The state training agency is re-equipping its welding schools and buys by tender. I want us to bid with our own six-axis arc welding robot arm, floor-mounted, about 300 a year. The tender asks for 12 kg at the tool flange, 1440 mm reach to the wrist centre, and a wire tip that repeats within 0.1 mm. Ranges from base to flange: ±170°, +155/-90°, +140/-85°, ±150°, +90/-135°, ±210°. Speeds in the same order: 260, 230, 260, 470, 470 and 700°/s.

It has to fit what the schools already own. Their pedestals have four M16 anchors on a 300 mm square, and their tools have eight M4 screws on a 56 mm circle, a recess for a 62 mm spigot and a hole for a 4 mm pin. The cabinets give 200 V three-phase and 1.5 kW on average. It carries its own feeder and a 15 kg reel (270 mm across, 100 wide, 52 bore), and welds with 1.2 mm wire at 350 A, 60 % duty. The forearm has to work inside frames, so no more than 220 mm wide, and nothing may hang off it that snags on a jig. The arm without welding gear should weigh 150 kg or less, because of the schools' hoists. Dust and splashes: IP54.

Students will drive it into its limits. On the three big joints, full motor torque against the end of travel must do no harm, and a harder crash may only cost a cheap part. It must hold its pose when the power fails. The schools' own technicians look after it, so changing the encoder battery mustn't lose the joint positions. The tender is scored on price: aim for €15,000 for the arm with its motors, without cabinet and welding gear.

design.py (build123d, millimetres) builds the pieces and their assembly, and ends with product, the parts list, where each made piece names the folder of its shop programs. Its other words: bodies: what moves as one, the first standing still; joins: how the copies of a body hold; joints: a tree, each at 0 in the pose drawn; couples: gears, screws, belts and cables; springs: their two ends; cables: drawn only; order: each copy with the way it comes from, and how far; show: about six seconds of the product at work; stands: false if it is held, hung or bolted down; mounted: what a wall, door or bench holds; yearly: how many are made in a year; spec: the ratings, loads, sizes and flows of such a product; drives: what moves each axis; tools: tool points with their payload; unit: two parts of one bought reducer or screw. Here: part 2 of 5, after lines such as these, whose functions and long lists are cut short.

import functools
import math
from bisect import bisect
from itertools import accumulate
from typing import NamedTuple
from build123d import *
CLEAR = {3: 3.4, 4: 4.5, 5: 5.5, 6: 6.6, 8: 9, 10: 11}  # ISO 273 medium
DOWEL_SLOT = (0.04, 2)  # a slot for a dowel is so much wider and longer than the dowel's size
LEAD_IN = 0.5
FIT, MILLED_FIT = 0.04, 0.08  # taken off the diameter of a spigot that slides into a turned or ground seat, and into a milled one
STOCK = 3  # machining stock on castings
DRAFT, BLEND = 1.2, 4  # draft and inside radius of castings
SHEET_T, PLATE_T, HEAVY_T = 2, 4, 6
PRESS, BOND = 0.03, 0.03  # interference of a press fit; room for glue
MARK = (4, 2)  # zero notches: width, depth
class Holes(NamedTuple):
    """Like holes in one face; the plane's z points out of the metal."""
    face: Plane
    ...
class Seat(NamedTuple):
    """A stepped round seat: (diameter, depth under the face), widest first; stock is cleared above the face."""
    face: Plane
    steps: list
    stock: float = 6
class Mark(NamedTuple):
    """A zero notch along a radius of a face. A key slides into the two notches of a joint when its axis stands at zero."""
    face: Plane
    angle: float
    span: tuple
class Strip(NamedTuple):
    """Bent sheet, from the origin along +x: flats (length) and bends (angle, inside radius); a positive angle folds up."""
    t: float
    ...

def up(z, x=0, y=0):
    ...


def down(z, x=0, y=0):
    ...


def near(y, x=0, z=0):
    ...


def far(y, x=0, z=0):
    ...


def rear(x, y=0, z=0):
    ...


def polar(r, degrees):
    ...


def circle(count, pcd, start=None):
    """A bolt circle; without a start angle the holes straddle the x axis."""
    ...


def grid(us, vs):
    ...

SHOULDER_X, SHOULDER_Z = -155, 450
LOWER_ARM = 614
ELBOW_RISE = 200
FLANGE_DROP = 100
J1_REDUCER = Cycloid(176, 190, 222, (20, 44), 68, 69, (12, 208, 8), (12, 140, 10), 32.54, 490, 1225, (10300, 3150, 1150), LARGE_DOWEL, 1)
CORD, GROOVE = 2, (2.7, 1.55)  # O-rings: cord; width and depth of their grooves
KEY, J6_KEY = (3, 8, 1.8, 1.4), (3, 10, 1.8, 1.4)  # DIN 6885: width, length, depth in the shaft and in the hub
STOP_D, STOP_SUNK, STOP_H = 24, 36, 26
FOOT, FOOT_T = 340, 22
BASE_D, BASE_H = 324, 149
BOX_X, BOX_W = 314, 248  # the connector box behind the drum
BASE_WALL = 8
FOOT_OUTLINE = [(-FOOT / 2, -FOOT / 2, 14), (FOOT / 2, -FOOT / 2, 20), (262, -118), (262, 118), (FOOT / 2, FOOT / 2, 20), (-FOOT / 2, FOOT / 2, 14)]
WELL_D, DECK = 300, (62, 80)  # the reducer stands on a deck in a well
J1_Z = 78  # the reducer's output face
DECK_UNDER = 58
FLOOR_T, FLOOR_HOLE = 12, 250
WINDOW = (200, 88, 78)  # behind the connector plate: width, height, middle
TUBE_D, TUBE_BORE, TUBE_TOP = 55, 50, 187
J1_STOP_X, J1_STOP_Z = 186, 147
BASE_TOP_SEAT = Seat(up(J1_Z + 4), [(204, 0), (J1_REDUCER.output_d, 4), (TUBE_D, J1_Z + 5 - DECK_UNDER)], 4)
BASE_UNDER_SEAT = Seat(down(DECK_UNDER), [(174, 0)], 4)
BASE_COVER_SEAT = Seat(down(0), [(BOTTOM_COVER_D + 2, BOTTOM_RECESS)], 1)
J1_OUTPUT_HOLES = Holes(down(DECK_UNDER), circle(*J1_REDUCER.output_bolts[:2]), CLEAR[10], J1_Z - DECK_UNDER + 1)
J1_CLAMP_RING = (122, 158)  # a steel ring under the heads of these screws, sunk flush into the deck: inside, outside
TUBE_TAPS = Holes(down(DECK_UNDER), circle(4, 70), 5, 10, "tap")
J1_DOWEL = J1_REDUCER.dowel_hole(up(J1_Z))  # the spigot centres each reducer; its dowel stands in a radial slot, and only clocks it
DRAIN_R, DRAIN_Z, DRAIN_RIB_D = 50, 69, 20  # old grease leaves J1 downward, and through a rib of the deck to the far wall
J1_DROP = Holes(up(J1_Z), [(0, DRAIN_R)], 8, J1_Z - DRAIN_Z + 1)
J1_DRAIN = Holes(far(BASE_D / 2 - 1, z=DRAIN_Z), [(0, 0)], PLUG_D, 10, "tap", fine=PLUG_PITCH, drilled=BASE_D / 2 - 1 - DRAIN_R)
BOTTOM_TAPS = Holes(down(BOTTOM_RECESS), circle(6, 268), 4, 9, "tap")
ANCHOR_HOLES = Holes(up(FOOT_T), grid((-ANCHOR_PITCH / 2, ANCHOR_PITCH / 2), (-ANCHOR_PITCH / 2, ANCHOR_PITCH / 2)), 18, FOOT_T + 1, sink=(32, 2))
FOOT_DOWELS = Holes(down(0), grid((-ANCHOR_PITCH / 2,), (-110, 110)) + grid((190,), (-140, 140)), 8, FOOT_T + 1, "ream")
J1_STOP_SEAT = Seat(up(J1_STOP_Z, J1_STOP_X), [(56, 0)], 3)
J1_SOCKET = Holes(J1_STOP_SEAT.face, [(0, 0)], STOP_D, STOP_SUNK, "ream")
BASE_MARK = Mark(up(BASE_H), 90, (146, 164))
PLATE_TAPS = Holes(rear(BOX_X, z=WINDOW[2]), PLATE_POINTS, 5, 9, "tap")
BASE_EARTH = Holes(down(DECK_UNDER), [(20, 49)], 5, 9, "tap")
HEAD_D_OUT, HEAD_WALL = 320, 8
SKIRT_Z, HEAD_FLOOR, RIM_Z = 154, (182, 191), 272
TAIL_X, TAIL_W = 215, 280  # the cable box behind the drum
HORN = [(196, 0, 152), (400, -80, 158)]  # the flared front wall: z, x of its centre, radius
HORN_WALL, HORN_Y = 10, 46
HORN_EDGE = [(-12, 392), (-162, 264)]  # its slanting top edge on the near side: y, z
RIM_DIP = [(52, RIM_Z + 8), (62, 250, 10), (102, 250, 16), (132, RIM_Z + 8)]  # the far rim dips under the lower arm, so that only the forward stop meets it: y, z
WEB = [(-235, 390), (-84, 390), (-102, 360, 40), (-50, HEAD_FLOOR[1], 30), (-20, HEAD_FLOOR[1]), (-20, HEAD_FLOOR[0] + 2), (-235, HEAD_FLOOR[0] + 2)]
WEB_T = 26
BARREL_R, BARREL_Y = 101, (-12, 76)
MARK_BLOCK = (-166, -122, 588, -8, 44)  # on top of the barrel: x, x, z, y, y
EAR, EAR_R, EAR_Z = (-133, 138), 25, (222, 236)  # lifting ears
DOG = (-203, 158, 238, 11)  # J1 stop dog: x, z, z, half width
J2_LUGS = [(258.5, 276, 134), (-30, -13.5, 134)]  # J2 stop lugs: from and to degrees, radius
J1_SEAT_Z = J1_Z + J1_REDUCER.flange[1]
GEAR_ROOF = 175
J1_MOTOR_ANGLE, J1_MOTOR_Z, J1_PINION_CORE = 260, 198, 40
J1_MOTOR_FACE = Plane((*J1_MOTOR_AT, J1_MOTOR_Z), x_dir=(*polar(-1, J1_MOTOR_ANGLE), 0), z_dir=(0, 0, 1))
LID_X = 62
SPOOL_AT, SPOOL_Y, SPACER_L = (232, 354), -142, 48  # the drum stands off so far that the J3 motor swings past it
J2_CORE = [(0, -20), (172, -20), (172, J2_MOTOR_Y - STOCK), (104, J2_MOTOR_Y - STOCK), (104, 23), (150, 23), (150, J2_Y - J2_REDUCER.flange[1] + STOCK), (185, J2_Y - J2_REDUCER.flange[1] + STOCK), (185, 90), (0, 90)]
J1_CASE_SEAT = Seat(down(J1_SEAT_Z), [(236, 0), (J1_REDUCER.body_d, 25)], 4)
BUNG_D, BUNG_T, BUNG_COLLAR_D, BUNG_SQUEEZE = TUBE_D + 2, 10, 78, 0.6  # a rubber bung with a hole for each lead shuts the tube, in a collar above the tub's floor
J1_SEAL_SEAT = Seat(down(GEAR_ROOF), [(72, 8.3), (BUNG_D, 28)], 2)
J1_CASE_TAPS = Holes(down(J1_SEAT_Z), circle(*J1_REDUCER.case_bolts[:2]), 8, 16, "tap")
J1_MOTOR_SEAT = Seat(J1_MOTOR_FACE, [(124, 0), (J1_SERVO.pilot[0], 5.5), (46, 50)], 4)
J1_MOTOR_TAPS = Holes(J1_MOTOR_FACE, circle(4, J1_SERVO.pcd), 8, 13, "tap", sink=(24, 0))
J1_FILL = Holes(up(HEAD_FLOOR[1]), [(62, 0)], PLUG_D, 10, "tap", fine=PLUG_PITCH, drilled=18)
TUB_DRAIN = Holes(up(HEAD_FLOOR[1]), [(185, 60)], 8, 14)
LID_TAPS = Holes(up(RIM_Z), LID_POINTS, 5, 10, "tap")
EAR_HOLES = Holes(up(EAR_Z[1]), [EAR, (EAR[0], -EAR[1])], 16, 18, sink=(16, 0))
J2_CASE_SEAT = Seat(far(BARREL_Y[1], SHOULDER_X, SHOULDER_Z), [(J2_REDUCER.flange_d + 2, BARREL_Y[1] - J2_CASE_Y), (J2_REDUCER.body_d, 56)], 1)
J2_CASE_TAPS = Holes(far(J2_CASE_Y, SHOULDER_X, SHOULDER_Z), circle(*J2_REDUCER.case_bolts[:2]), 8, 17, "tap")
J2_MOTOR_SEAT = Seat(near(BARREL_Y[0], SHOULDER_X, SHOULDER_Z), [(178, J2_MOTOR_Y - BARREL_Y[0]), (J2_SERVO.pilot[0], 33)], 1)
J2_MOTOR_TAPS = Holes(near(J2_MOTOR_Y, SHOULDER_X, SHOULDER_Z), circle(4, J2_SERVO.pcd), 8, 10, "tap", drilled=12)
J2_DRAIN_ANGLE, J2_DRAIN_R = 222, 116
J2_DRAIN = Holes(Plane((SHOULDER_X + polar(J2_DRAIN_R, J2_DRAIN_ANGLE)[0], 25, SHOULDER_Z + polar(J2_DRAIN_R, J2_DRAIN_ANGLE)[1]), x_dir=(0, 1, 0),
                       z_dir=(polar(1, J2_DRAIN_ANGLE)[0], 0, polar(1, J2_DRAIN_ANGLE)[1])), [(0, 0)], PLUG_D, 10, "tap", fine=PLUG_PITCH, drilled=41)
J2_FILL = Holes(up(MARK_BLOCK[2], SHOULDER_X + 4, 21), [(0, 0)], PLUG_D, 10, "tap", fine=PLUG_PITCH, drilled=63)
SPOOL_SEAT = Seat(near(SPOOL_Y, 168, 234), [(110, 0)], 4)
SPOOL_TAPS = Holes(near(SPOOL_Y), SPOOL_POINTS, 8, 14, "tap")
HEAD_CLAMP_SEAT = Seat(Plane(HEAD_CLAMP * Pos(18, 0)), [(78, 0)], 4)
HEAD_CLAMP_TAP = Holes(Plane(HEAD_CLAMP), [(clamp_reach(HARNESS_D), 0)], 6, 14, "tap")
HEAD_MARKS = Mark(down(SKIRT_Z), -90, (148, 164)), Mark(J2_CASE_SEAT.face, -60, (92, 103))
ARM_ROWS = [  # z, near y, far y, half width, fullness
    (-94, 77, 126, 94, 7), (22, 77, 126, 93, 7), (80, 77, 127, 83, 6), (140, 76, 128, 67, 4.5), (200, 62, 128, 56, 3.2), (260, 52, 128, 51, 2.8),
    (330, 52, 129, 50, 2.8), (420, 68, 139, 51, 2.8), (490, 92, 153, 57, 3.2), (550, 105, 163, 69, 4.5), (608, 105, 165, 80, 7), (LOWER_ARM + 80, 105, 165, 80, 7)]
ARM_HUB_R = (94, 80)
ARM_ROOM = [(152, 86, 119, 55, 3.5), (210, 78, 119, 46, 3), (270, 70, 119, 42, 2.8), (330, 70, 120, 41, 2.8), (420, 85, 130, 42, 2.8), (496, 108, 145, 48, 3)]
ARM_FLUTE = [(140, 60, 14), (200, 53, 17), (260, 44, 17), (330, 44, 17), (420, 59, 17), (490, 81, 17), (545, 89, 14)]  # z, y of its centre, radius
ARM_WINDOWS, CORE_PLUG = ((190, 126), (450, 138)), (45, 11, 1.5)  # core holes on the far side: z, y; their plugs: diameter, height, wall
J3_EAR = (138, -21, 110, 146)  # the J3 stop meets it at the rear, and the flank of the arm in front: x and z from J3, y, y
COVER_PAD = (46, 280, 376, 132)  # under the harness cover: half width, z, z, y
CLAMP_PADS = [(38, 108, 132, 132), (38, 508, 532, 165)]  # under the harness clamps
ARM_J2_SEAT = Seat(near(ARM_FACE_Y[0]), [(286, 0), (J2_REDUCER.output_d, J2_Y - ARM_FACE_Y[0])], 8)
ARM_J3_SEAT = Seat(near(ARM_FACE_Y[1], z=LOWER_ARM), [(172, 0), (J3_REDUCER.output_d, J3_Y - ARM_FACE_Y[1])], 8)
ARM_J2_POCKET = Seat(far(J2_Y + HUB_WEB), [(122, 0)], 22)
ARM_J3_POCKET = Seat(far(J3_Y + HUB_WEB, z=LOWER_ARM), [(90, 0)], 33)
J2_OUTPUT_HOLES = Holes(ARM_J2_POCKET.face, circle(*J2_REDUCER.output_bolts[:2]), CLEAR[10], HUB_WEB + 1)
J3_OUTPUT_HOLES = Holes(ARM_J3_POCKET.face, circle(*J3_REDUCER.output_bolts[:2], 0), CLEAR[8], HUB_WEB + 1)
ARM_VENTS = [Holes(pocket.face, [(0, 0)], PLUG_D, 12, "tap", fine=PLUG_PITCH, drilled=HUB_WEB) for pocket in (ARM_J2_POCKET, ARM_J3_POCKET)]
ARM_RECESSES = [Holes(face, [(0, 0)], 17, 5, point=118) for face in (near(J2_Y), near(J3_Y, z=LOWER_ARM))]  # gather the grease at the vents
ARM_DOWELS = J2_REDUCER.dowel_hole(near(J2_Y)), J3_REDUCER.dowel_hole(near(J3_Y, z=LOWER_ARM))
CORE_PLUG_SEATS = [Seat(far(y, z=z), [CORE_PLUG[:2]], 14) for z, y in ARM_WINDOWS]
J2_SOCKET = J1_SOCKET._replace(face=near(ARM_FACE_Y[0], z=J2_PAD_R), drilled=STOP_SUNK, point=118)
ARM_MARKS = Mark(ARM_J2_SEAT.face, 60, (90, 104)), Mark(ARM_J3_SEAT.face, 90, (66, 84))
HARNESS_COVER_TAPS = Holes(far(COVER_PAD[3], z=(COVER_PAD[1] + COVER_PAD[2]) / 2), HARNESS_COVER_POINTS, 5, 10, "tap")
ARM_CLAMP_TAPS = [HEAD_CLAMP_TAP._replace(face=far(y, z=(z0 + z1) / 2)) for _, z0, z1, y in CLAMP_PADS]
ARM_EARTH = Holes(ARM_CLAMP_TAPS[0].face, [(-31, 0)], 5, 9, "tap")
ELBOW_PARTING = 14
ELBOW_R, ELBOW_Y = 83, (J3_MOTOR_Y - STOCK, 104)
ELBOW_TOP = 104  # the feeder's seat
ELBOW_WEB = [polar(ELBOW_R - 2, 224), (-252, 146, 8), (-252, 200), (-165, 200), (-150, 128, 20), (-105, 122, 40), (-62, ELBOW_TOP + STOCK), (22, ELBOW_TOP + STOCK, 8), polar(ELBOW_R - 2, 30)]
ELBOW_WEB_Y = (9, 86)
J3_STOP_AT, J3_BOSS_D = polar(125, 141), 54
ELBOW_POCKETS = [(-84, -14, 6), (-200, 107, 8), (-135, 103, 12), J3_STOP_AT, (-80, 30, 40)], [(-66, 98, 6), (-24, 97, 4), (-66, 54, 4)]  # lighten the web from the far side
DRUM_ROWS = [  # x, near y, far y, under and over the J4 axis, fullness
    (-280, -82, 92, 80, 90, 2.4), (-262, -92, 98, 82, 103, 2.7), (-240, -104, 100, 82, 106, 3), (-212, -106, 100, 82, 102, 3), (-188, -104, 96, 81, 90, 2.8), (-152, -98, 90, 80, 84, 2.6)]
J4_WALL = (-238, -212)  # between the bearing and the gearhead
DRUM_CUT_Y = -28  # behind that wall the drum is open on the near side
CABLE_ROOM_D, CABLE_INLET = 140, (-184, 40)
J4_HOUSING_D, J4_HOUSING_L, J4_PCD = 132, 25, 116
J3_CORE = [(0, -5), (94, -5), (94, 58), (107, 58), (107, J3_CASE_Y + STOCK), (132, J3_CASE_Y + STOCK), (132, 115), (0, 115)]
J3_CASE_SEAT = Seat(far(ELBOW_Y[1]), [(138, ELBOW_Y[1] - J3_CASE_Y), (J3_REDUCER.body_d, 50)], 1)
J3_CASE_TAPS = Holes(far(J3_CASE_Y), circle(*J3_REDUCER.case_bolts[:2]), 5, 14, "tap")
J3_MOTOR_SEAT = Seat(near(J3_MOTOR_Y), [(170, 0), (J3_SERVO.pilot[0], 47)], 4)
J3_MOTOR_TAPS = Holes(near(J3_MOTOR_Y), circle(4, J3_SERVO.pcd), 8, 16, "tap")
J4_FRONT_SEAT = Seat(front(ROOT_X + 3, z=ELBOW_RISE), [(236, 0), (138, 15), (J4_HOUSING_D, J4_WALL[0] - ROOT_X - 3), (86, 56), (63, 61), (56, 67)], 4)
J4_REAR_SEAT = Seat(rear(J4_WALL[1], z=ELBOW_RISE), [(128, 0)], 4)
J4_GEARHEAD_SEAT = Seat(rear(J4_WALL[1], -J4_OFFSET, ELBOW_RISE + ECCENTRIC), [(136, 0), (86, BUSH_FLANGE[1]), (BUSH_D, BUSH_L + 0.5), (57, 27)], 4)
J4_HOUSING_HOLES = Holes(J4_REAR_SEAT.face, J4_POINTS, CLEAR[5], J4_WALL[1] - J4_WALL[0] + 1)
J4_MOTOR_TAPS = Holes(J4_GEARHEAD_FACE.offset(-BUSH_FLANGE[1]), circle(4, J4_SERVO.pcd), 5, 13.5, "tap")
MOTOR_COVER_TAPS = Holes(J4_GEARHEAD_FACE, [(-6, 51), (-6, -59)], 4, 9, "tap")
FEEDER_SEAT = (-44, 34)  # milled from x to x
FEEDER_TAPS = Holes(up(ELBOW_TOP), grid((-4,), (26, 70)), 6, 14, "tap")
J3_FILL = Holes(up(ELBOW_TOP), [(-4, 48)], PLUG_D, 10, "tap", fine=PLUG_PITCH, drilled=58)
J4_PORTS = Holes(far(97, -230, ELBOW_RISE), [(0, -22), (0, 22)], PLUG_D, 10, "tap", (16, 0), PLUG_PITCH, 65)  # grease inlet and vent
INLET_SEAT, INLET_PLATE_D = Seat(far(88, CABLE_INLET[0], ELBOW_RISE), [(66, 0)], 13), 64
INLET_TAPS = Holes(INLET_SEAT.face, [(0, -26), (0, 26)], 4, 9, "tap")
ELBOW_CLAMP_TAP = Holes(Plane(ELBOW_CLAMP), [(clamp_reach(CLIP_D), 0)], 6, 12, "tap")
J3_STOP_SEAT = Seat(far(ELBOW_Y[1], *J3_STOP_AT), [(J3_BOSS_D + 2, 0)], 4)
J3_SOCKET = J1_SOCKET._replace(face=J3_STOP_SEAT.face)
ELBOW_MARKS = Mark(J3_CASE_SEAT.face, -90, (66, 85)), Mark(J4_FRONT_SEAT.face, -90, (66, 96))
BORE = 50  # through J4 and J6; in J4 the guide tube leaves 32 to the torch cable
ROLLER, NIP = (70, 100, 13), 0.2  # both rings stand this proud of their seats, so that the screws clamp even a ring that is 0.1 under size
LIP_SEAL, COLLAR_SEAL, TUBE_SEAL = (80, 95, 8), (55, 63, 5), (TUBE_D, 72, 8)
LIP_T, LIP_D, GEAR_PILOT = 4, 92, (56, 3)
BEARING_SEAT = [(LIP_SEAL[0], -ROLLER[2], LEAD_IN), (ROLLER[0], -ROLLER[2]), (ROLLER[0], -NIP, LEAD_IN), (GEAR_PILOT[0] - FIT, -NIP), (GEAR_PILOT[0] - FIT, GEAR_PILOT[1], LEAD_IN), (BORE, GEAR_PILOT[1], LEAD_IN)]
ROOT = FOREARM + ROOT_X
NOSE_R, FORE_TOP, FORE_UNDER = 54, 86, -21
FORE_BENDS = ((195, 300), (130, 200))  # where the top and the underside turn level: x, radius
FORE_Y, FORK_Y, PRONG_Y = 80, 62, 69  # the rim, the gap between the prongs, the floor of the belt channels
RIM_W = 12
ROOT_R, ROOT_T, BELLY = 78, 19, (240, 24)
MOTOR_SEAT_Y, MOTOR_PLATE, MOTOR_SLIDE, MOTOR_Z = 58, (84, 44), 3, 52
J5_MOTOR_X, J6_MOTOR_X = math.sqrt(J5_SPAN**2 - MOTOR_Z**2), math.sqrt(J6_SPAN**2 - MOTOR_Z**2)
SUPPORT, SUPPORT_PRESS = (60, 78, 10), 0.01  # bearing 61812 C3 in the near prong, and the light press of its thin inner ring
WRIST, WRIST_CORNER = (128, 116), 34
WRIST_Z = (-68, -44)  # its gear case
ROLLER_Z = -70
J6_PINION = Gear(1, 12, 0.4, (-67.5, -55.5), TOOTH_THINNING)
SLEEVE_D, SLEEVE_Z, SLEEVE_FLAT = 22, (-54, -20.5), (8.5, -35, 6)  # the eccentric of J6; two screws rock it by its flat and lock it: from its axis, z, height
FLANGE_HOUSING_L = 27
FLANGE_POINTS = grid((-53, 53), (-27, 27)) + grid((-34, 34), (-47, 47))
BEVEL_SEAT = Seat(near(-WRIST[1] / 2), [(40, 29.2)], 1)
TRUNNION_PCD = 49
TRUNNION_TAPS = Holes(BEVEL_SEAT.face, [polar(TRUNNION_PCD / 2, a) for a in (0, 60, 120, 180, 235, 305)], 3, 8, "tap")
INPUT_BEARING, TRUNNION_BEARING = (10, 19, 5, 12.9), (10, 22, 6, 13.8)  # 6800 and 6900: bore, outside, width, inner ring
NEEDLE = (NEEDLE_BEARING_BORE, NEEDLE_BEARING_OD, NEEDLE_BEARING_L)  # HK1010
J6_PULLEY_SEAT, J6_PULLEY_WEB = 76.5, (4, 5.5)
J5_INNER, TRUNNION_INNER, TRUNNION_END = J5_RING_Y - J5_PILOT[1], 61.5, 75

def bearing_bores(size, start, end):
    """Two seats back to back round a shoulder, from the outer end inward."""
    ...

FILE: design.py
TRUNNION = [(BEVEL_SEAT.steps[0][0] - MILLED_FIT, WRIST[1] / 2 - 2, LEAD_IN), (BEVEL_SEAT.steps[0][0] - MILLED_FIT, WRIST[1] / 2), (SUPPORT[0] + SUPPORT_PRESS, WRIST[1] / 2, LEAD_IN), (SUPPORT[0] + SUPPORT_PRESS, FORK_Y + SUPPORT[2]), (65, FORK_Y + SUPPORT[2]), (65, TRUNNION_END, LEAD_IN),
            (30, TRUNNION_END), (30, J6_PULLEY_SEAT), *bearing_bores(TRUNNION_BEARING, TRUNNION_INNER, J6_PULLEY_SEAT), (35, TRUNNION_INNER), (35, WRIST[1] / 2 - 2)]
TRUNNION_HOLES = Holes(up(TRUNNION_END), TRUNNION_TAPS.points, CLEAR[3], TRUNNION_END - WRIST[1] / 2 + 1, sink=(6, 3.5))
JACKING_TAPS = Holes(up(TRUNNION_END), circle(2, TRUNNION_PCD, 30), 4, TRUNNION_END - WRIST[1] / 2 + 1.5, "tap")  # two screws in these push the trunnion and its bearing out
NEEDLE_Z, SLEEVE_STEP = SLEEVE_Z[0] + 0.2, SLEEVE_Z[1] - INPUT_BEARING[2]  # a needle bearing stands behind the pinion, a ball bearing under the bevel wheel
SLEEVE = [(NEEDLE[1] - PRESS, SLEEVE_Z[0], 0.3), (SLEEVE_D - FIT, SLEEVE_Z[0], 0.3), (SLEEVE_D - FIT, SLEEVE_Z[1], 0.3), (INPUT_BEARING[1] - PRESS / 2, SLEEVE_Z[1], 0.3), (INPUT_BEARING[1] - PRESS / 2, SLEEVE_STEP),
          (17, SLEEVE_STEP), (17, SLEEVE_STEP - 1), (13, SLEEVE_STEP - 1), (13, NEEDLE_Z + NEEDLE[2]), (NEEDLE[1] - PRESS, NEEDLE_Z + NEEDLE[2])]
J6_SHAFT_TOP, J6_FLAT = -8, (4.5, -19, -13)  # the flat for the bevel wheel's set screw, opposite its key: from the axis, z, z
J6_SET_Z, J6_KEY_Z, J6_BLANK_D = sum(J6_FLAT[1:]) / 2, -14, NEEDLE[0] + 0.2
J6_SHAFT = [(0, J6_PINION.span[0]), (J6_PINION.tip_d, J6_PINION.span[0], LEAD_IN), (J6_PINION.tip_d, J6_PINION.span[1]), (J6_BLANK_D, J6_PINION.span[1]), (J6_BLANK_D, SLEEVE_Z[0] - 0.5), (NEEDLE[0], SLEEVE_Z[0] - 0.5),
            (NEEDLE[0], J6_SHAFT_TOP, LEAD_IN), (0, J6_SHAFT_TOP)]

# The tool flange: spigot 62, bore 50, 8 x M4 on 56, pin 4 H7
TOOL_Z, TOOL_SPIGOT = -FLANGE_DROP - ROLLER_Z, (62, 3)
TOOL_FLANGE = [(BORE, TOOL_Z, 0.3), (TOOL_SPIGOT[0] - FIT, TOOL_Z, 0.3), (TOOL_SPIGOT[0] - FIT, TOOL_Z + TOOL_SPIGOT[1]), (LIP_SEAL[0], TOOL_Z + TOOL_SPIGOT[1], 1.5), *BEARING_SEAT]
TOOL_TAPS = Holes(down(TOOL_Z), circle(8, 56), 4, 8, "tap")
TOOL_PIN = Holes(down(TOOL_Z), [(28, 0)], 4, 6, "ream")
FLANGE_BEARING_SEAT = Seat(up(0), [(ROLLER[1], WRIST_Z[0] - ROLLER_Z + ROLLER[2]), (LIP_D, FLANGE_HOUSING_L)], 1)
FLANGE_SEAL_SEAT = Seat(down(-FLANGE_HOUSING_L), [(LIP_SEAL[1], LIP_SEAL[2])], 1)
FLANGE_HOLES = Holes(down(-FLANGE_HOUSING_L), FLANGE_POINTS, CLEAR[4], FLANGE_HOUSING_L + 1, sink=(8, 4.5))
FLANGE_MARK = Mark(FLANGE_SEAL_SEAT.face, 180, (53, 69))

# ---------------------------------------------------------------- welding set

MOUNT_D, MOUNT_L, MOUNT_BORE, MOUNT_FLOOR, MOUNT_COLLAR = 98, 72, 70, 10, (104, -2.5, 9)
TORCH_MOUNT = [(44, 0, 1), (TOOL_SPIGOT[0], 0), (TOOL_SPIGOT[0], MOUNT_COLLAR[1], LEAD_IN), (*MOUNT_COLLAR[:2], 1), (MOUNT_COLLAR[0], MOUNT_COLLAR[2], 1), (MOUNT_D, MOUNT_COLLAR[2]), (MOUNT_D, MOUNT_L, 1.5),
               (MOUNT_BORE, MOUNT_L, LEAD_IN), (MOUNT_BORE, MOUNT_FLOOR), (44, MOUNT_FLOOR, 1)]
MOUNT_MARK = Mark(down(MOUNT_COLLAR[1]), 180, (44, 55))
MOUNT_HOLES = Holes(up(MOUNT_FLOOR), TOOL_TAPS.points, CLEAR[4], MOUNT_FLOOR + 1)
MOUNT_PIN = Holes(down(0), TOOL_PIN.points, 4, 6, "ream")
SENSOR_TAPS = Holes(up(MOUNT_L), circle(6, 86), 4, 12, "tap")
SENSOR_FLANGE, SENSOR_L, SENSOR_SPIGOT = 10, 50, 40
NECK_D, NECK_Z, NECK_BEND_Z, NECK_ANGLE, NECK_R = 16, -283, -320, 32, 70
NOZZLE_S = (108, 138, 202)  # from the neck's bend: insulator, nozzle, its mouth
FEEDER = [(-138, 142, 8), (-36, 142, 4), (-36, 232, 10), (-104, 290, 16), (-138, 290, 8)]  # x, z about J3
FEEDER_Y, FEEDER_BACK, FEEDER_NOSE = (-24, 86), FEEDER[1][0], -160
FEEDER_PORTS = {"current": (-85, 215, 22), "gas": (-112, 185, 12), "control": (-60, 185, 14)}  # on its far side: x, z, diameter
FEEDER_HOLES = Holes(rear(FEEDER_BACK), grid((-12, 72), (160, 218)), 6, 12, "tap")
FEEDER_SLOPE = Plane((Vector(FEEDER[2][0], sum(FEEDER_Y) / 2, FEEDER[2][1]) + Vector(FEEDER[3][0], sum(FEEDER_Y) / 2, FEEDER[3][1])) / 2, x_dir=(0, 1, 0), z_dir=(FEEDER[3][1] - FEEDER[2][1], 0, FEEDER[2][0] - FEEDER[3][0]))
FEEDER_LID = (100, 72, 6)  # on the slope, over the rolls, their pressure levers and the clamp of the torch cable's plug: width, length, corner
BRACKET_Y, BRACKET_END, BRACKET_TOP = (-22, 84), 12, 228
BRACKET_MID, BRACKET_FOOT = sum(BRACKET_Y) / 2, BRACKET_END - FEEDER_BACK - 2 * HEAVY_T
FEEDER_BRACKET = Strip(HEAVY_T, BRACKET_Y[1] - BRACKET_Y[0], [BRACKET_FOOT, (90, HEAVY_T), BRACKET_TOP - ELBOW_TOP - 2 * HEAVY_T],
                       [(0, BRACKET_END - x, BRACKET_MID - y, d) for holes, d in ((FEEDER_TAPS, CLEAR[6]), (J3_FILL, 14)) for x, y in holes.points]
                       + [(2, z - ELBOW_TOP - 2 * HEAVY_T, BRACKET_MID - y, d) for points, d in ((FEEDER_HOLES.points, CLEAR[6]), ([(0, ELBOW_RISE)], 18)) for y, z in points])
DRUM_R, DRUM_W, DRUM_T, DRUM_OPEN = 166, 110, 3, (21, 77)  # open between these angles
DRUM_TAB = (38, 64)
COUPLING_AT, COUPLING = 40, Holes(up(0), [(0, 0)], 12, DRUM_T, fine=1.5)  # the wire's conduit plugs into a coupling on the tab
COUPLING_L = 24
SPOOL_DRUM = Strip(DRUM_T, DRUM_W, [(360 + DRUM_OPEN[0] - DRUM_OPEN[1], DRUM_R - DRUM_T), 6, (DRUM_OPEN[1] - 180, DRUM_T), DRUM_TAB[0], (90, DRUM_T), DRUM_TAB[1]], [(5, COUPLING_AT, 0, COUPLING.d + 0.5)])
SPOOL_BRACKET_T = 8
SPOOL_BRACKET = [(134, 200, 10), (206, 200, 10), (292, 340, 40), (262, 410, 40), (192, 390, 30), (134, 266, 10)]
SPOOL_SPACER = [(CLEAR[8], 0), (24, 0, LEAD_IN), (24, SPACER_L, LEAD_IN), (CLEAR[8], SPACER_L)]

# The reel's hub and its drag: z = 0 is the drum's floor
REEL, REEL_Z, REEL_WOUND = (270, 100, 52), 10.5, 246  # reel D270
HUB_D, HUB_FLANGE_D, DRIVE_R, DRIVE_HOLE = 50.3, 110, 44.5, 10  # ISO 544: bores from 50.5, and a driving hole
JOURNAL_D, SPINDLE_THREAD, SPINDLE_Z = 20, 12, (-28, 3, 63, 103)
FRICTION, HUB_FLOOR, HUB_END, HUB_THREAD = (44, 1.5), 58, 121, (48, 2)
WASHER_D, WASHER_T = 37, 3
DRAG_SPRING = (3, 30, 2.5, 32, 20)  # wire, outside, active coils, free and fitted length: 200 N, three times the reel's fling at J1's top speed
SPINDLE = [(0, SPINDLE_Z[0]), (SPINDLE_THREAD, SPINDLE_Z[0], 1.2), (SPINDLE_THREAD, 0), (FRICTION[0], 0, LEAD_IN), (FRICTION[0], SPINDLE_Z[1], LEAD_IN), (JOURNAL_D - 0.15, SPINDLE_Z[1]), (JOURNAL_D - 0.15, SPINDLE_Z[2], LEAD_IN),
           (SPINDLE_THREAD, SPINDLE_Z[2]), (SPINDLE_THREAD, SPINDLE_Z[3], 1.2), (0, SPINDLE_Z[3])]
HUB_Z, CAP_Z = SPINDLE_Z[1] + FRICTION[1], REEL_Z + REEL[1]
REEL_HUB = [(JOURNAL_D, HUB_Z, LEAD_IN), (HUB_FLANGE_D, HUB_Z, LEAD_IN), (HUB_FLANGE_D, REEL_Z), (HUB_D, REEL_Z), (HUB_D, CAP_Z - 8, LEAD_IN), (HUB_THREAD[0], CAP_Z - 8), (HUB_THREAD[0], HUB_END, 1.5), (WASHER_D + 1, HUB_END, LEAD_IN), (WASHER_D + 1, HUB_FLOOR), (JOURNAL_D, HUB_FLOOR)]
DRIVE_PIN_L = 16
DRIVE_PIN = [(0, 0), (DRIVE_HOLE - 1, 0, 0.3), (DRIVE_HOLE - 1, DRIVE_PIN_L, 1.5), (0, DRIVE_PIN_L)]
DRIVE_PIN_TAP, DRIVE_PIN_HOLE = Holes(down(0), [(0, 0)], 5, 10, "tap"), Holes(down(HUB_Z), [(DRIVE_R, 0)], CLEAR[5], REEL_Z - HUB_Z + 1)
NUT_D, NUT_FLUTES = 70, (8, 10, 74, 7)  # count, width, their centres' circle, depth
REEL_NUT = [(HUB_THREAD[0], CAP_Z), (NUT_D, CAP_Z, LEAD_IN), (NUT_D, HUB_END, 1.5), (HUB_THREAD[0], HUB_END)]


# ---------------------------------------------------------------- features that many pieces share

FROM_FLOOR = (Align.CENTER, Align.CENTER, Align.MIN)


def rounded(corners):
    """A sketch through corners (u, v) or (u, v, radius)."""
    with BuildSketch() as sketch:
        with BuildLine():
            Polyline(*[c[:2] for c in corners], close=True)
        make_face()
        for u, v, *radius in corners:
            if radius:
                fillet(sketch.vertices().sort_by_distance((u, v, 0))[0], radius[0])
    return sketch.sketch


def panel(width, height, radius, u=0, v=0):
    """A sketch of a rectangle with round corners."""
    with BuildSketch() as sketch:
        with Locations((u, v)):
            RectangleRounded(width, height, radius)
    return sketch.sketch


def chamfered(profile):
    """The corners (r, z) of a closed turned profile whose points are (d, z) or (d, z, chamfer)."""
    points, out = [Vector(p[0] / 2, p[1]) for p in profile], []
    for k, p in enumerate(profile):
        ways = [(points[(k + step) % len(points)] - points[k]).normalized() * p[2] for step in (-1, 1)] if len(p) > 2 else [Vector()]
        out += [(round((points[k] + way).X, 4), round((points[k] + way).Y, 4)) for way in ways]
    return out


def turned(profile):
    """The solid of a closed profile about z."""
    with BuildPart() as part:
        revolve(Plane.XZ * rounded(chamfered(profile)), Axis.Z)
    return part.part


def drafted(sketch, plane, ahead, behind=0, draft=DRAFT, edge=0):
    """A pattern's prism, drafted both ways from the plane; edge rounds its far ends."""
    with BuildPart() as part:
        for amount in (ahead, -behind):
            if amount:
                extrude(plane * sketch, abs(amount), dir=plane.z_dir * math.copysign(1, amount), taper=draft)
        if edge:
            ends = part.faces().filter_by(plane).sort_by(Axis(plane.origin, plane.z_dir))
            fillet((ends[-1].edges() if ahead else []) + (ends[0].edges() if behind else []), edge)
    return part.part


def rod(plane, d, start, end, mode=Mode.ADD):
    """A cylinder on the plane's axis."""
    with Locations(plane.offset(min(start, end))):
        Cylinder(d / 2, abs(end - start), align=FROM_FLOOR, mode=mode)


def block(x, y, z, mode=Mode.ADD):
    """A box between the limits along x, y and z."""
    with Locations((sum(x) / 2, sum(y) / 2, sum(z) / 2)):
        Box(abs(x[1] - x[0]), abs(y[1] - y[0]), abs(z[1] - z[0]), mode=mode)


def drill(*sets):
    for holes in sets:
        d, depth = holes.pilot
        mouth, floor = holes.sink or (holes.d, 0)
        profile = [(0, STOCK + 1), (mouth, STOCK + 1), (mouth, -floor), (holes.d, -floor), (holes.d, -holes.depth), (d, -holes.depth), (d, -depth), (0, -depth - d / 2 / math.tan(math.radians(holes.point / 2)))]
        if not holes.sink:
            profile[:3] = [(0, 0.1), (mouth, 0.1)]
        with Locations(*holes.places()):
            add(turned(list(dict.fromkeys(profile))), mode=Mode.SUBTRACT)


def bore(*seats):
    for seat in seats:
        profile, top = [(0, seat.stock)], seat.stock
        for k, (d, depth) in enumerate(seat.steps):
            profile += [(d + 2 * LEAD_IN, top), (d, top - LEAD_IN)] if k else [(d, top)]
            profile.append((d, top := -depth))
        with Locations(seat.face):
            add(turned(profile + [(0, top)]), mode=Mode.SUBTRACT)


def notch(*marks):
    for face, angle, (inner, outer) in marks:
        with BuildSketch(face.offset(-MARK[1])) as slot:
            with Locations(polar((inner + outer) / 2, angle)):
                SlotCenterToCenter(outer - inner, MARK[0], angle)
        extrude(slot.sketch, MARK[1] + 1, dir=face.z_dir, mode=Mode.SUBTRACT)


def slot_outline(dowel):
    """The sketch of a dowel's slot, which lies along a radius of its face."""
    with BuildSketch(dowel.face) as slot:
        with Locations(*dowel.points):
            SlotOverall(dowel.d + DOWEL_SLOT[1], dowel.d + DOWEL_SLOT[0])
    return slot.sketch


def dowel_slot(*dowels):
    for dowel in dowels:
        extrude(slot_outline(dowel), dowel.depth, dir=-dowel.face.z_dir, mode=Mode.SUBTRACT)


def eccentric(profile, outside, centre):
    """A turned sleeve whose diameters over outside lie about another centre."""
    with BuildPart() as part:
        with Locations(centre):
            add(turned(unbored(profile, outside)))
        add(turned([(d, z, *chamfer) if d < outside else (2 * d, z) for d, z, *chamfer in profile]), mode=Mode.INTERSECT)
    return part.part


def unbored(profile, outside, hole=0):
    """The outside of a sleeve's profile, round a plain hole."""
    corners = [corner for corner in profile if corner[0] > outside]
    return [(hole, corners[0][1]), *corners, (hole, corners[-1][1])]


def ring_groove(d, z):
    """An O-ring's groove round a spigot, centred at z."""
    add(turned([(d - 2 * GROOVE[1], z - GROOVE[0] / 2), (d + 1, z - GROOVE[0] / 2), (d + 1, z + GROOVE[0] / 2), (d - 2 * GROOVE[1], z + GROOVE[0] / 2)]), mode=Mode.SUBTRACT)


def face_groove(bore_d):
    """An O-ring's groove in the face z = 0, which looks down."""
    inner, outer = bore_d + CORD - GROOVE[0], bore_d + CORD + GROOVE[0]
    add(turned([(inner, -1), (outer, -1), (outer, GROOVE[1]), (inner, GROOVE[1])]), mode=Mode.SUBTRACT)


def keyway(width, reach, z0, z1):
    """A hub's keyway toward +x."""
    block((0, reach), (-width / 2, width / 2), (z0, z1), Mode.SUBTRACT)


def keyseat(d, z, key=KEY):
    """A shaft's closed seat toward +x."""
    with BuildSketch(rear(d / 2 - key[2], z=z)) as seat:
        SlotOverall(key[1], key[0], 90)
    extrude(seat.sketch, key[0], dir=(1, 0, 0), mode=Mode.SUBTRACT)


def bent(strip):
    """The solid of a bent strip with its holes."""
    planes = strip.planes()
    with BuildPart() as part:
        for move, plane in zip(strip.moves, planes):
            cut = Plane(plane) * Face(Wire.make_polygon([(0, y * strip.width / 2, z) for y, z in ((-1, 0), (1, 0), (1, strip.t), (-1, strip.t))]))
            if isinstance(move, tuple):
                centre = plane * Pos(0, 0, move[1] + strip.t if move[0] > 0 else -move[1])
                revolve(cut, Axis(centre.position, (0, -math.copysign(1, move[0]), 0)), abs(move[0]))
            else:
                extrude(cut, move, dir=Plane(plane).x_dir)
        for k, along, y, d in strip.holes:
            rod(Plane(planes[k] * Pos(along, y)), d, -1, strip.t + 1, Mode.SUBTRACT)
    return part.part


def flank(module, teeth, shift, backlash, addendum=1):
    """One involute flank from root to tip, as (radius, angle from the tooth's middle)."""
    alpha, r = math.radians(20), module * teeth / 2
    base, root, tip = r * math.cos(alpha), r + module * (shift - 1.25), r + module * (shift + addendum)
    half = (module * (math.pi / 2 + 2 * shift * math.tan(alpha)) - backlash) / (2 * r) + math.tan(alpha) - alpha
    low = max(base, root)
    radii = [low + (tip - low) * (k / 3) ** 1.3 for k in range(4)]
    return [(root, half)] * (root < base) + [(q, half - math.tan(a := math.acos(min(base / q, 1))) + a) for q in radii]


def cut_teeth(gear):
    """Cuts the gaps of a spur gear into its blank; a tooth stands on +x."""
    side, step = flank(gear.module, gear.teeth, gear.shift, gear.backlash), math.tau / gear.teeth
    left, right = ([(q * math.cos(t), q * math.sin(t)) for q, a in side for t in [turn(a)]] for turn in (lambda a: a, lambda a: step - a))
    with BuildSketch(up(gear.span[0])) as gaps:
        with BuildLine() as gap:
            for points in (left, right):
                Spline(*points[-4:])
                if len(points) > 4:
                    Line(*points[:2])
            Line(left[0], right[0])
            Polyline(left[-1], polar(gear.tip_d / 2 + gear.module, 180 / gear.teeth), right[-1])
        with PolarLocations(0, gear.teeth):
            add(Face(gap.wire()))
    extrude(gaps.sketch, gear.span[1] - gear.span[0], dir=(0, 0, 1), mode=Mode.SUBTRACT)


def socket(af, top, depth):
    extrude(up(top) * rounded(circle(6, af / math.cos(math.pi / 6))), -depth, mode=Mode.SUBTRACT)


# ---------------------------------------------------------------- lofted bodies


def section(x, y0, y1, z0, z1, n, mid, slope):
    """The outline across X at x: y0 to y1 wide at height mid, z0 to z1 high; n is 2 for an ellipse, 6 nearly square. Both halves lean in by slope, the draft."""
    y, half, edges = (y0 + y1) / 2, (y1 - y0) / 2, []
    for high in (z1 - mid, z0 - mid):
        lean = min(slope * abs(high), 0.6 * half)
        turns = [k * math.pi / 400 for k in range(401)]
        rise = [abs(math.sin(t)) ** (2 / n) if 0 < k < 400 else 0 for k, t in enumerate(turns)]
        fine = [Vector(x, y + (half - lean * r) * math.copysign(abs(math.cos(t)) ** (2 / n), math.cos(t)), mid + high * r) for t, r in zip(turns, rise)]
        run = [0, *accumulate((b - a).length for a, b in zip(fine, fine[1:]))]
        spots = [(bisect(run, s := run[-1] * k / 16) - 1, s) for k in range(1, 16)]
        points = [fine[0], *(fine[i] + (fine[i + 1] - fine[i]) * ((s - run[i]) / (run[i + 1] - run[i])) for i, s in spots), fine[-1]]
        ways = [Vector(0, -lean, way * high).normalized() * (run[-1] / 16) for way in (1, -1)]
        edges.append(Edge.make_spline(points, ways, parameters=list(range(17)), scale=False))
    return Wire(edges)


def barrel_end(row, depth):
    """Rows that close an end as a barrel about Y."""
    x, y0, y1, z0, z1, n, mid = row
    return [(x + depth * (1 - math.sqrt(1 - f * f)), y0, y1, mid + (z0 - mid) * f, mid + (z1 - mid) * f, n, mid) for f in (0.12, 0.2, 0.3, 0.4, 0.5, 0.6, 0.7, 0.8, 0.87, 0.93, 0.97, 0.99, 1)]


def even(rows, count):
    """Rows at even steps, on curves that pass through the given ones and never overshoot them."""
    steps = [math.hypot(b[0] - a[0], max(abs(v - u) for u, v in zip(a[1:5], b[1:5]))) for a, b in zip(rows, rows[1:])]
    rates = [[(v - u) / h for u, v in zip(a, b)] for a, b, h in zip(rows, rows[1:], steps)]
    slopes = [rates[0], *([2 * p * q / (p + q) if p * q > 0 else 0 for p, q in zip(a, b)] for a, b in zip(rates, rates[1:])), rates[-1]]
    out = []
    for i in range(count):
        s, k = i * sum(steps) / (count - 1), 0
        while k < len(steps) - 1 and s > steps[k]:
            s, k = s - steps[k], k + 1
        t, h = s / steps[k], steps[k]
        out.append([(1 + 2 * t) * (1 - t) ** 2 * a + t * (1 - t) ** 2 * h * p + t * t * (3 - 2 * t) * b + t * t * (t - 1) * h * q for a, b, p, q in zip(rows[k], rows[k + 1], slopes[k], slopes[k + 1])])
    return out


def lofted(rows, plane, count, barrels=None, draft=1.5):
    """A smooth solid along the plane's X through rows (x, y0, y1, z0, z1, n, mid), parted at mid; barrels: the radii of its two round ends."""
    if barrels:
        rows = barrel_end(rows[0], barrels[0]) + rows[1:-1] + barrel_end(rows[-1], -barrels[1])[::-1]
    return Solid.make_loft([plane * section(*row, math.tan(math.radians(draft))) for row in even(rows, count)])


# ---------------------------------------------------------------- base


@functools.cache
def base_outside():
    """The base as it leaves the sand, drawn upward from its underside."""
    with BuildSketch() as plan:
        Circle(BASE_D / 2)
        with Locations(((BOX_X + 2 * STOCK) / 2, 0)):
            Rectangle(BOX_X + 2 * STOCK, BOX_W)
        fillet(plan.vertices().group_by(Axis.X)[-1], 10)
        fillet([v for v in plan.vertices() if 0 < v.X < BASE_D / 2], 40)
    with BuildPart() as part:
        add(drafted(plan.sketch, up(-STOCK), BASE_H + STOCK, draft=1, edge=4))
        add(drafted(rounded(FOOT_OUTLINE), up(-STOCK), FOOT_T + STOCK, draft=2, edge=2))
        fillet(part.edges(Select.NEW).filter_by_position(Axis.Z, 0, BASE_H), BLEND)
        add(turned([(0, BASE_H + 1), (WELL_D, BASE_H + 1), (WELL_D - 5, DECK[1], 4), (204, DECK[1], 2), (198, J1_Z + 4 + STOCK), (0, J1_Z + 4 + STOCK)]), mode=Mode.SUBTRACT)
        rod(far(0, z=DRAIN_Z), DRAIN_RIB_D, DRAIN_R, WELL_D / 2 + 4)
    return part.part


@functools.cache
def base_room():
    """The cored room under the deck and in the connector box"""
    inner = BASE_D / 2 - BASE_WALL - 2
    with BuildPart() as part:
        block((60, BOX_X - 14), (-BOX_W / 2 + BASE_WALL + 2, BOX_W / 2 - BASE_WALL - 2), (FLOOR_T, BASE_H - BASE_WALL))
        fillet(part.edges(), 6)
        rod(up(0), WELL_D + 2 * BASE_WALL, DECK[0], BASE_H, Mode.SUBTRACT)
        add(turned([(0, -20), (FLOOR_HOLE, -20), (FLOOR_HOLE, FLOOR_T + 8), (2 * inner - 20, FLOOR_T + 8), (2 * inner, FLOOR_T + 8, 4), (2 * inner, DECK[0], 4), (172, DECK[0]), (166, DECK_UNDER - STOCK), (TUBE_D - 6, DECK_UNDER - STOCK), (TUBE_D - 6, J1_Z + 10), (0, J1_Z + 10)]))
        rod(up(0, J1_STOP_X), 60, J1_STOP_Z - STOP_SUNK - 12, BASE_H, Mode.SUBTRACT)
        rod(far(0, z=DRAIN_Z), DRAIN_RIB_D - 1, DRAIN_R, BASE_D / 2, Mode.SUBTRACT)
        extrude(rear(BOX_X - 22, z=WINDOW[2]) * panel(*WINDOW[:2], 10), 40)
    return part.part


def make_base():
    with BuildPart() as part:
        add(base_outside())
        add(base_room(), mode=Mode.SUBTRACT)
        split(bisect_by=up(0), keep=Keep.TOP)
        split(bisect_by=rear(BOX_X), keep=Keep.BOTTOM)
        bore(BASE_TOP_SEAT, BASE_UNDER_SEAT, BASE_COVER_SEAT, J1_STOP_SEAT)
        inner, outer = J1_CLAMP_RING[0] - 1, J1_CLAMP_RING[1] + 1
        add(turned([(inner, DECK_UNDER - 1), (outer, DECK_UNDER - 1), (outer, DECK_UNDER + PLATE_T), (inner, DECK_UNDER + PLATE_T)]), mode=Mode.SUBTRACT)
        dowel_slot(J1_DOWEL)
        drill(J1_OUTPUT_HOLES, TUBE_TAPS, J1_DROP, J1_DRAIN, BOTTOM_TAPS, ANCHOR_HOLES, FOOT_DOWELS, J1_SOCKET, PLATE_TAPS, BASE_EARTH)
        notch(BASE_MARK)
    return part.part


# ---------------------------------------------------------------- turning head


def tail_outline(inset=0):
    x, y = TAIL_X - inset, TAIL_W / 2 - inset
    return [(0, -y), (x - 4, -y, 24 - inset), (x, 0), (x - 4, y, 24 - inset), (0, y)]


def tail_draft():
    """What the draft takes off the underside of the cable box."""
    z = HEAD_FLOOR[0]
    with BuildPart() as part:
        extrude(rear(0) * rounded([(-TAIL_W, z + 3.5), (0, z - 2), (TAIL_W, z + 3.5), (TAIL_W, z - 10), (-TAIL_W, z - 10)]), TAIL_X + 1, dir=(1, 0, 0))
        rod(up(0), HEAD_D_OUT, 0, RIM_Z, Mode.SUBTRACT)
    return part.part


def horn(inset=0):
    with BuildPart() as part:
        for z, x, r in HORN:
            with BuildSketch(up(z, x)):
                Circle(r - inset)
        loft(ruled=True)
    return part.part


def shoulder_prism(corners, y0, y1, draft=DRAFT):
    """A pad on the J2 barrel, drawn from the head's parting; corners about the J2 axis."""
    return drafted(rounded(corners), near(0, SHOULDER_X, SHOULDER_Z), -y0, y1, draft)


@functools.cache
def head_barrel():
    x0, x1, top, y0, y1 = MARK_BLOCK
    with BuildPart() as part:
        with Locations(far(0, SHOULDER_X, SHOULDER_Z)):
            add(turned([(0, BARREL_Y[0]), (2 * BARREL_R - 14, BARREL_Y[0]), (2 * BARREL_R - 2, BARREL_Y[0] + 6), (2 * BARREL_R, 0), (2 * BARREL_R - 4, BARREL_Y[1], 1.5), (0, BARREL_Y[1])]))
        add(shoulder_prism([(x0 - SHOULDER_X, 80), (x1 - SHOULDER_X, 80), (x1 - SHOULDER_X, top - SHOULDER_Z + 0.4, 4), (x0 - SHOULDER_X, top - SHOULDER_Z + 0.4, 4)], y0, y1))
        for a, b, r in J2_LUGS:
            add(shoulder_prism([polar(90, a), (*polar(r, a), 4), (*polar(r, b), 4), polar(90, b)], 0, BARREL_Y[1] - 2))
        spread = math.degrees(math.atan(10 / J2_DRAIN_R))
        add(shoulder_prism([polar(90, J2_DRAIN_ANGLE - 8), (*polar(J2_DRAIN_R + 1, J2_DRAIN_ANGLE - spread), 3), (*polar(J2_DRAIN_R + 1, J2_DRAIN_ANGLE + spread), 3), polar(90, J2_DRAIN_ANGLE + 8)], 0, 42))
    return part.part


@functools.cache
def head_outside():
    """The turning head as a solid, parted on its middle plane."""
    with BuildPart() as flare:
        add(horn())
        block((-300, -36), (-200, HORN_Y), (0, 500), Mode.INTERSECT)
    with BuildPart() as part:
        rod(up(0), HEAD_D_OUT, SKIRT_Z, RIM_Z + STOCK)
        add(drafted(rounded([(DOG[0], DOG[1], 6), (-140, DOG[1]), (-140, DOG[2] + 12), (DOG[0], DOG[2], 6)]), near(0), DOG[3], DOG[3], 2))
        fillet(part.edges(Select.NEW), 3)
        extrude(up(HEAD_FLOOR[0] - 3) * rounded(tail_outline()), RIM_Z + STOCK - HEAD_FLOOR[0] + 3)
        add(tail_draft(), mode=Mode.SUBTRACT)
        add(flare.part)
        add(horn() & Pos(-170, 100, RIM_Z / 2) * Box(260, 200, RIM_Z + 2 * STOCK, mode=Mode.PRIVATE))
        add(head_barrel())
        with BuildPart(mode=Mode.PRIVATE) as ears:
            extrude(up(EAR_Z[0] - 5) * rounded([(EAR[0] - EAR_R + 3, -EAR[1] - EAR_R, EAR_R), (-90, -EAR[1] - EAR_R, 30), (-40, -140), (-40, 140), (-90, EAR[1] + EAR_R, 30), (EAR[0] - EAR_R + 3, EAR[1] + EAR_R, EAR_R), (EAR[0] - EAR_R, 0)]), 25)
            add(drafted(rounded([(-200, EAR_Z[0] - 3), (20, EAR_Z[0] - 3), (20, EAR_Z[1] + 3), (-200, EAR_Z[1] + 3)]), near(0), 170, 170), mode=Mode.INTERSECT)
        add(ears.part)
        add(drafted(rounded([(132, 198, 10), (196, 198, 10), (196, 268, 6), (132, 268, 6)]), near(-TAIL_W / 2 + 12), -SPOOL_Y + STOCK - TAIL_W / 2 + 12, draft=3))
    return part.part


@functools.cache
def head_upper_room():
    """The open tub round the J1 motor and the harness, and the hollow of the horn."""
    (y0, z0), (y1, z1) = HORN_EDGE
    with BuildPart() as web:
        extrude(near(HORN_Y + 1) * rounded(WEB), WEB_T + 1)
    with BuildPart() as part:
        rod(up(0), HEAD_D_OUT - 2 * HEAD_WALL, HEAD_FLOOR[1], RIM_Z + 10)
        extrude(up(HEAD_FLOOR[1]) * rounded(tail_outline(HEAD_WALL)), RIM_Z + 10 - HEAD_FLOOR[1])
        fillet(part.edges().group_by(Axis.Z)[0], BLEND)
        add(horn(HORN_WALL) & Pos(-170, 0, 300) * Box(280, 400, 300, mode=Mode.PRIVATE))
        extrude(rear(-300) * rounded([(y0, z0), (y0, 420), (-200, 420), (-200, RIM_Z + STOCK), (y1 + (y0 - y1) * (RIM_Z + STOCK - z1) / (z0 - z1), RIM_Z + STOCK)]), 280, dir=(1, 0, 0))
        extrude(rear(-200) * rounded(RIM_DIP), 130, dir=(1, 0, 0))
        add(web.part & Pos(-170, HORN_Y - 50, 300) * Box(300, 100, 300, mode=Mode.PRIVATE), mode=Mode.SUBTRACT)
        add(head_barrel(), mode=Mode.SUBTRACT)
        rod(J1_MOTOR_FACE, 120, -10, STOCK, Mode.SUBTRACT)
        rod(up(J1_MOTOR_Z), BUNG_COLLAR_D, -10, 0, Mode.SUBTRACT)
        for place in J1_MOTOR_TAPS.places():
            rod(Plane(place), 22, -10, STOCK, Mode.SUBTRACT)
        for place in LID_TAPS.places() + HEAD_CLAMP_TAP.places():
            rod(Plane(place), 18, -90, STOCK, Mode.SUBTRACT)
        for place in SPOOL_TAPS.places():
            rod(Plane(place), 22, -24, 0, Mode.SUBTRACT)
    return part.part


@functools.cache
def head_ring():
    """The ring under the floor that sits on the J1 reducer and holds its gears"""
    inner, low = J1_REDUCER.body_d - 2 * STOCK, J1_SEAT_Z - STOCK
    with BuildPart() as part:
        add(turned([(inner, low), (228, low), (228, HEAD_FLOOR[0] - 6), (240, HEAD_FLOOR[0]), (240, HEAD_FLOOR[0] + 2), (0, HEAD_FLOOR[0] + 2), (0, GEAR_ROOF), (inner, GEAR_ROOF, 4)]))
    return part.part

@functools.cache
def head_casting():
    with BuildPart() as part:
        add(head_outside())
        add(head_upper_room(), mode=Mode.SUBTRACT)
        rod(up(0), HEAD_D_OUT - 2 * HEAD_WALL, SKIRT_Z - 1, HEAD_FLOOR[0], Mode.SUBTRACT)
        add(head_ring())
        rod(up(0), TUBE_D - 4, GEAR_ROOF - 1, J1_MOTOR_Z + 10, Mode.SUBTRACT)
        rod(J1_MOTOR_FACE, J1_PINION_CORE, -46, STOCK + 1, Mode.SUBTRACT)
        with Locations(far(0, SHOULDER_X, SHOULDER_Z)):
            add(turned(J2_CORE), mode=Mode.SUBTRACT)
    return part.part


def make_turning_head():
    with BuildPart() as part:
        add(head_casting())
        block((LID_X - 6, TAIL_X + 10), (-170, 170), (RIM_Z, RIM_Z + 10), Mode.SUBTRACT)
        bore(J1_CASE_SEAT, J1_SEAL_SEAT, J1_MOTOR_SEAT, J2_CASE_SEAT, J2_MOTOR_SEAT, SPOOL_SEAT, HEAD_CLAMP_SEAT)
        drill(J1_CASE_TAPS, J1_MOTOR_TAPS, J1_FILL, TUB_DRAIN, LID_TAPS, EAR_HOLES, J2_CASE_TAPS, J2_MOTOR_TAPS, J2_DRAIN, J2_FILL, SPOOL_TAPS, HEAD_CLAMP_TAP)
        notch(*HEAD_MARKS)
    return part.part


# ---------------------------------------------------------------- lower arm

ALONG_ARM = Plane((0, 0, 0), x_dir=(0, 0, 1), z_dir=(-1, 0, 0))


def arm_rows(rows):
    return [(z, y0, y1, -half, half, n, 0) for z, y0, y1, half, n in rows]


def arm_ear():
    reach, top, y0, y1 = J3_EAR
    with BuildPart() as part:
        add(drafted(panel(y1 - y0 + 4, 130, 6, (y0 + y1) / 2, top - 65), rear(0, z=LOWER_ARM), reach + 1))
        extrude(near(0, z=LOWER_ARM) * rounded([(30, 0), (reach, 0), (reach, top - 22, 12), (44, top - 112), (30, top - 112)]), 200, dir=(0, 1, 0), mode=Mode.INTERSECT)
    return part.part


@functools.cache
def arm_outside():
    """The lower arm as a solid, parted on the plane of its bow."""
    with BuildPart() as part:
        add(lofted(arm_rows(ARM_ROWS), ALONG_ARM, 44, ARM_HUB_R))
        for (half, z0, z1, y), deep in zip([COVER_PAD, *CLAMP_PADS], (40, 24, 30)):
            add(drafted(rounded([(y - deep, z0, 4), (y + STOCK + 1, z0, 4), (y + STOCK + 1, z1, 4), (y - deep, z1, 4)]), rear(0), half, half, edge=2))
            fillet(part.edges(Select.NEW), 2)
        add(arm_ear())
    return part.part


@functools.cache
def arm_flute():
    return lofted([(z, y - r, y + r, -1.5 * r - 4, 1.5 * r - 4, 2.6, -4) for z, y, r in ARM_FLUTE], ALONG_ARM, 12, draft=0)


@functools.cache
def arm_room():
    with BuildPart() as part:
        add(lofted(arm_rows(ARM_ROOM), ALONG_ARM, 14))
        for seat in CORE_PLUG_SEATS:
            rod(seat.face, CORE_PLUG[0] + 14, -CORE_PLUG[1] - 4, 40, Mode.SUBTRACT)
            rod(seat.face, CORE_PLUG[0] - 2 * STOCK, -CORE_PLUG[1] - 8, 40)
    return part.part


def make_lower_arm():
    with BuildPart() as part:
        add(arm_outside())
        add(arm_flute(), mode=Mode.SUBTRACT)
        add(arm_room(), mode=Mode.SUBTRACT)
        for half, z0, z1, y in [COVER_PAD, *CLAMP_PADS]:
            block((-half - 5, half + 5), (y, y + 10), (z0 - 2, z1 + 2), Mode.SUBTRACT)
        bore(ARM_J2_SEAT, ARM_J3_SEAT, ARM_J2_POCKET, ARM_J3_POCKET, *CORE_PLUG_SEATS)
        dowel_slot(*ARM_DOWELS)
        drill(J2_OUTPUT_HOLES, J3_OUTPUT_HOLES, *ARM_VENTS, *ARM_RECESSES, J2_SOCKET, HARNESS_COVER_TAPS, *ARM_CLAMP_TAPS, ARM_EARTH)
        notch(*ARM_MARKS)
    return part.part


# ---------------------------------------------------------------- elbow housing

ALONG_DRUM = Plane((0, 0, ELBOW_RISE), x_dir=(1, 0, 0), z_dir=(0, -1, 0))


@functools.cache
def elbow_outside():
    """The J3 barrel, the web and the J4 drum as a solid."""
    parting = near(ELBOW_PARTING)
    with BuildPart() as part:
        add(lofted([(x, -under, over, -y1, -y0, n, -ELBOW_PARTING) for x, y0, y1, under, over, n in DRUM_ROWS], ALONG_DRUM, 10))
        add(drafted(rounded(ELBOW_WEB), parting, ELBOW_PARTING - ELBOW_WEB_Y[0], ELBOW_WEB_Y[1] - ELBOW_PARTING))
        fillet(part.edges(Select.NEW).group_by(Axis.Y, tol_digits=2)[0], 6)
        with Locations(far(0)):
            add(turned([(0, ELBOW_Y[0]), (2 * ELBOW_R - 2, ELBOW_Y[0]), (2 * ELBOW_R, ELBOW_PARTING), (2 * ELBOW_R - 4, ELBOW_Y[1], 1.5), (0, ELBOW_Y[1])]))
        fillet(part.edges(Select.NEW).group_by(Axis.Y, tol_digits=2)[-1], 3)
        for pocket in ELBOW_POCKETS:
            add(drafted(rounded(pocket), near(ELBOW_WEB_Y[1] + 3), ELBOW_WEB_Y[1] - ELBOW_WEB_Y[0] - 7, draft=2), mode=Mode.SUBTRACT)
        with Locations(far(0, *J3_STOP_AT)):
            add(turned([(0, ELBOW_PARTING), (J3_BOSS_D + 4, ELBOW_PARTING), (J3_BOSS_D, ELBOW_Y[1] + STOCK), (0, ELBOW_Y[1] + STOCK)]))
    return part.part


@functools.cache
def elbow_room():
    """The cored bore of J4, the cable room behind it, and the notch for the gearhead."""
    x0, x1 = J4_WALL[0] - STOCK, J4_WALL[1] + STOCK
    with BuildPart() as part:
        with Locations(rear(0, z=ELBOW_RISE)):
            add(turned([(0, -300), (J4_HOUSING_D - 6, -300), (J4_HOUSING_D - 6, x0), (80, x0), (80, -225), (50, -225), (50, x1), (CABLE_ROOM_D, x1), (CABLE_ROOM_D, -140), (0, -140)]))
        block((x1, -140), (-130, DRUM_CUT_Y), (ELBOW_RISE - 100, ELBOW_RISE + 120))
        rod(far(0, CABLE_INLET[0], ELBOW_RISE), CABLE_INLET[1], 50, 110)
    return part.part


def make_elbow_housing():
    with BuildPart() as part:
        add(elbow_outside())
        add(elbow_room(), mode=Mode.SUBTRACT)
        with Locations(far(0)):
            add(turned(J3_CORE), mode=Mode.SUBTRACT)
        block(FEEDER_SEAT, (-10, 120), (ELBOW_TOP, ELBOW_TOP + 10), Mode.SUBTRACT)
        bore(J3_CASE_SEAT, J3_MOTOR_SEAT, J4_FRONT_SEAT, J4_REAR_SEAT, J4_GEARHEAD_SEAT, INLET_SEAT, J3_STOP_SEAT)
        drill(J3_CASE_TAPS, J3_MOTOR_TAPS, J4_HOUSING_HOLES, J4_MOTOR_TAPS, MOTOR_COVER_TAPS, FEEDER_TAPS, J3_FILL, J4_PORTS, INLET_TAPS, ELBOW_CLAMP_TAP, J3_SOCKET)
        notch(*ELBOW_MARKS)
    return part.part


# ---------------------------------------------------------------- forearm


def fore_outline(inset=0, end=ROOT - 1):
    """The arched side of the forearm, in x and z."""
    r, ends = NOSE_R - inset, []
    (top_x, top_r), (under_x, under_r) = FORE_BENDS
    for x, z, way in ((top_x, FORE_TOP, 1), (under_x, FORE_UNDER, -1)):
        angle = math.degrees(math.atan2(z, x) + way * math.acos(NOSE_R / math.hypot(x, z)))
        ends.append((polar(r, angle), (x + inset * math.tan(math.radians(angle - 90 * way) / 2) * way, z - way * inset)))
    (top_a, top_b), (under_a, under_b) = ends
    with BuildSketch() as sketch:
        with BuildLine():
            ThreePointArc(top_a, (-r, 0), under_a)
            Polyline(under_a, under_b, (end - inset, under_b[1]), (end - inset, top_b[1]), top_b, top_a)
        make_face()
        for point, radius in ((top_b, top_r - inset), (under_b, under_r + inset), ((end, FORE_TOP), 22 - inset), ((end, FORE_UNDER), 22 - inset)):
            fillet(sketch.vertices().sort_by_distance((*point, 0))[0], radius)
    return sketch.sketch


def tapered(outline, y0, inset0, y1, inset1):
    """A ruled body between two insets of an outline in x and z."""
    return Solid.make_loft([(near(y) * outline(inset)).faces()[0].outer_wire() for y, inset in ((y0, inset0), (y1, inset1))], ruled=True)


@functools.cache
def fore_outside():
    """The forearm as a solid with its two belt channels, parted on its middle plane."""
    side = FORE_Y + STOCK
    with BuildPart() as part:
        for way in (-1, 1):
            add(tapered(fore_outline, 0, -1.7, way * side, 0))
        with Locations(rear(0)):
            add(turned([(0, BELLY[0]), (2 * BELLY[1], BELLY[0]), (2 * ROOT_R, ROOT - 12), (2 * ROOT_R, ROOT + STOCK + 1), (0, ROOT + STOCK + 1)]))
        for way, x, boss in ((-1, J6_MOTOR_X, FORK_Y + SUPPORT[2] + 1), (1, J5_MOTOR_X, PRONG_Y)):
            with BuildPart(mode=Mode.PRIVATE) as channel:
                add(tapered(fore_outline, way * PRONG_Y, RIM_W + 0.6, way * (side + 1), RIM_W))
                fillet(channel.faces().sort_by(Axis.Y)[-(way < 0)].edges(), 2.5)
                rod(far(0), 2 * NOSE_R - 2 * RIM_W + 6, 0, way * (boss + 2), Mode.SUBTRACT)
                add(drafted(panel(MOTOR_PLATE[0] + 4, MOTOR_PLATE[1] - 4, 6), (far if way < 0 else near)(way * (PRONG_Y + 1), x, MOTOR_Z), PRONG_Y - MOTOR_SEAT_Y - 1, draft=3))
            add(channel.part, mode=Mode.SUBTRACT)
    return part.part
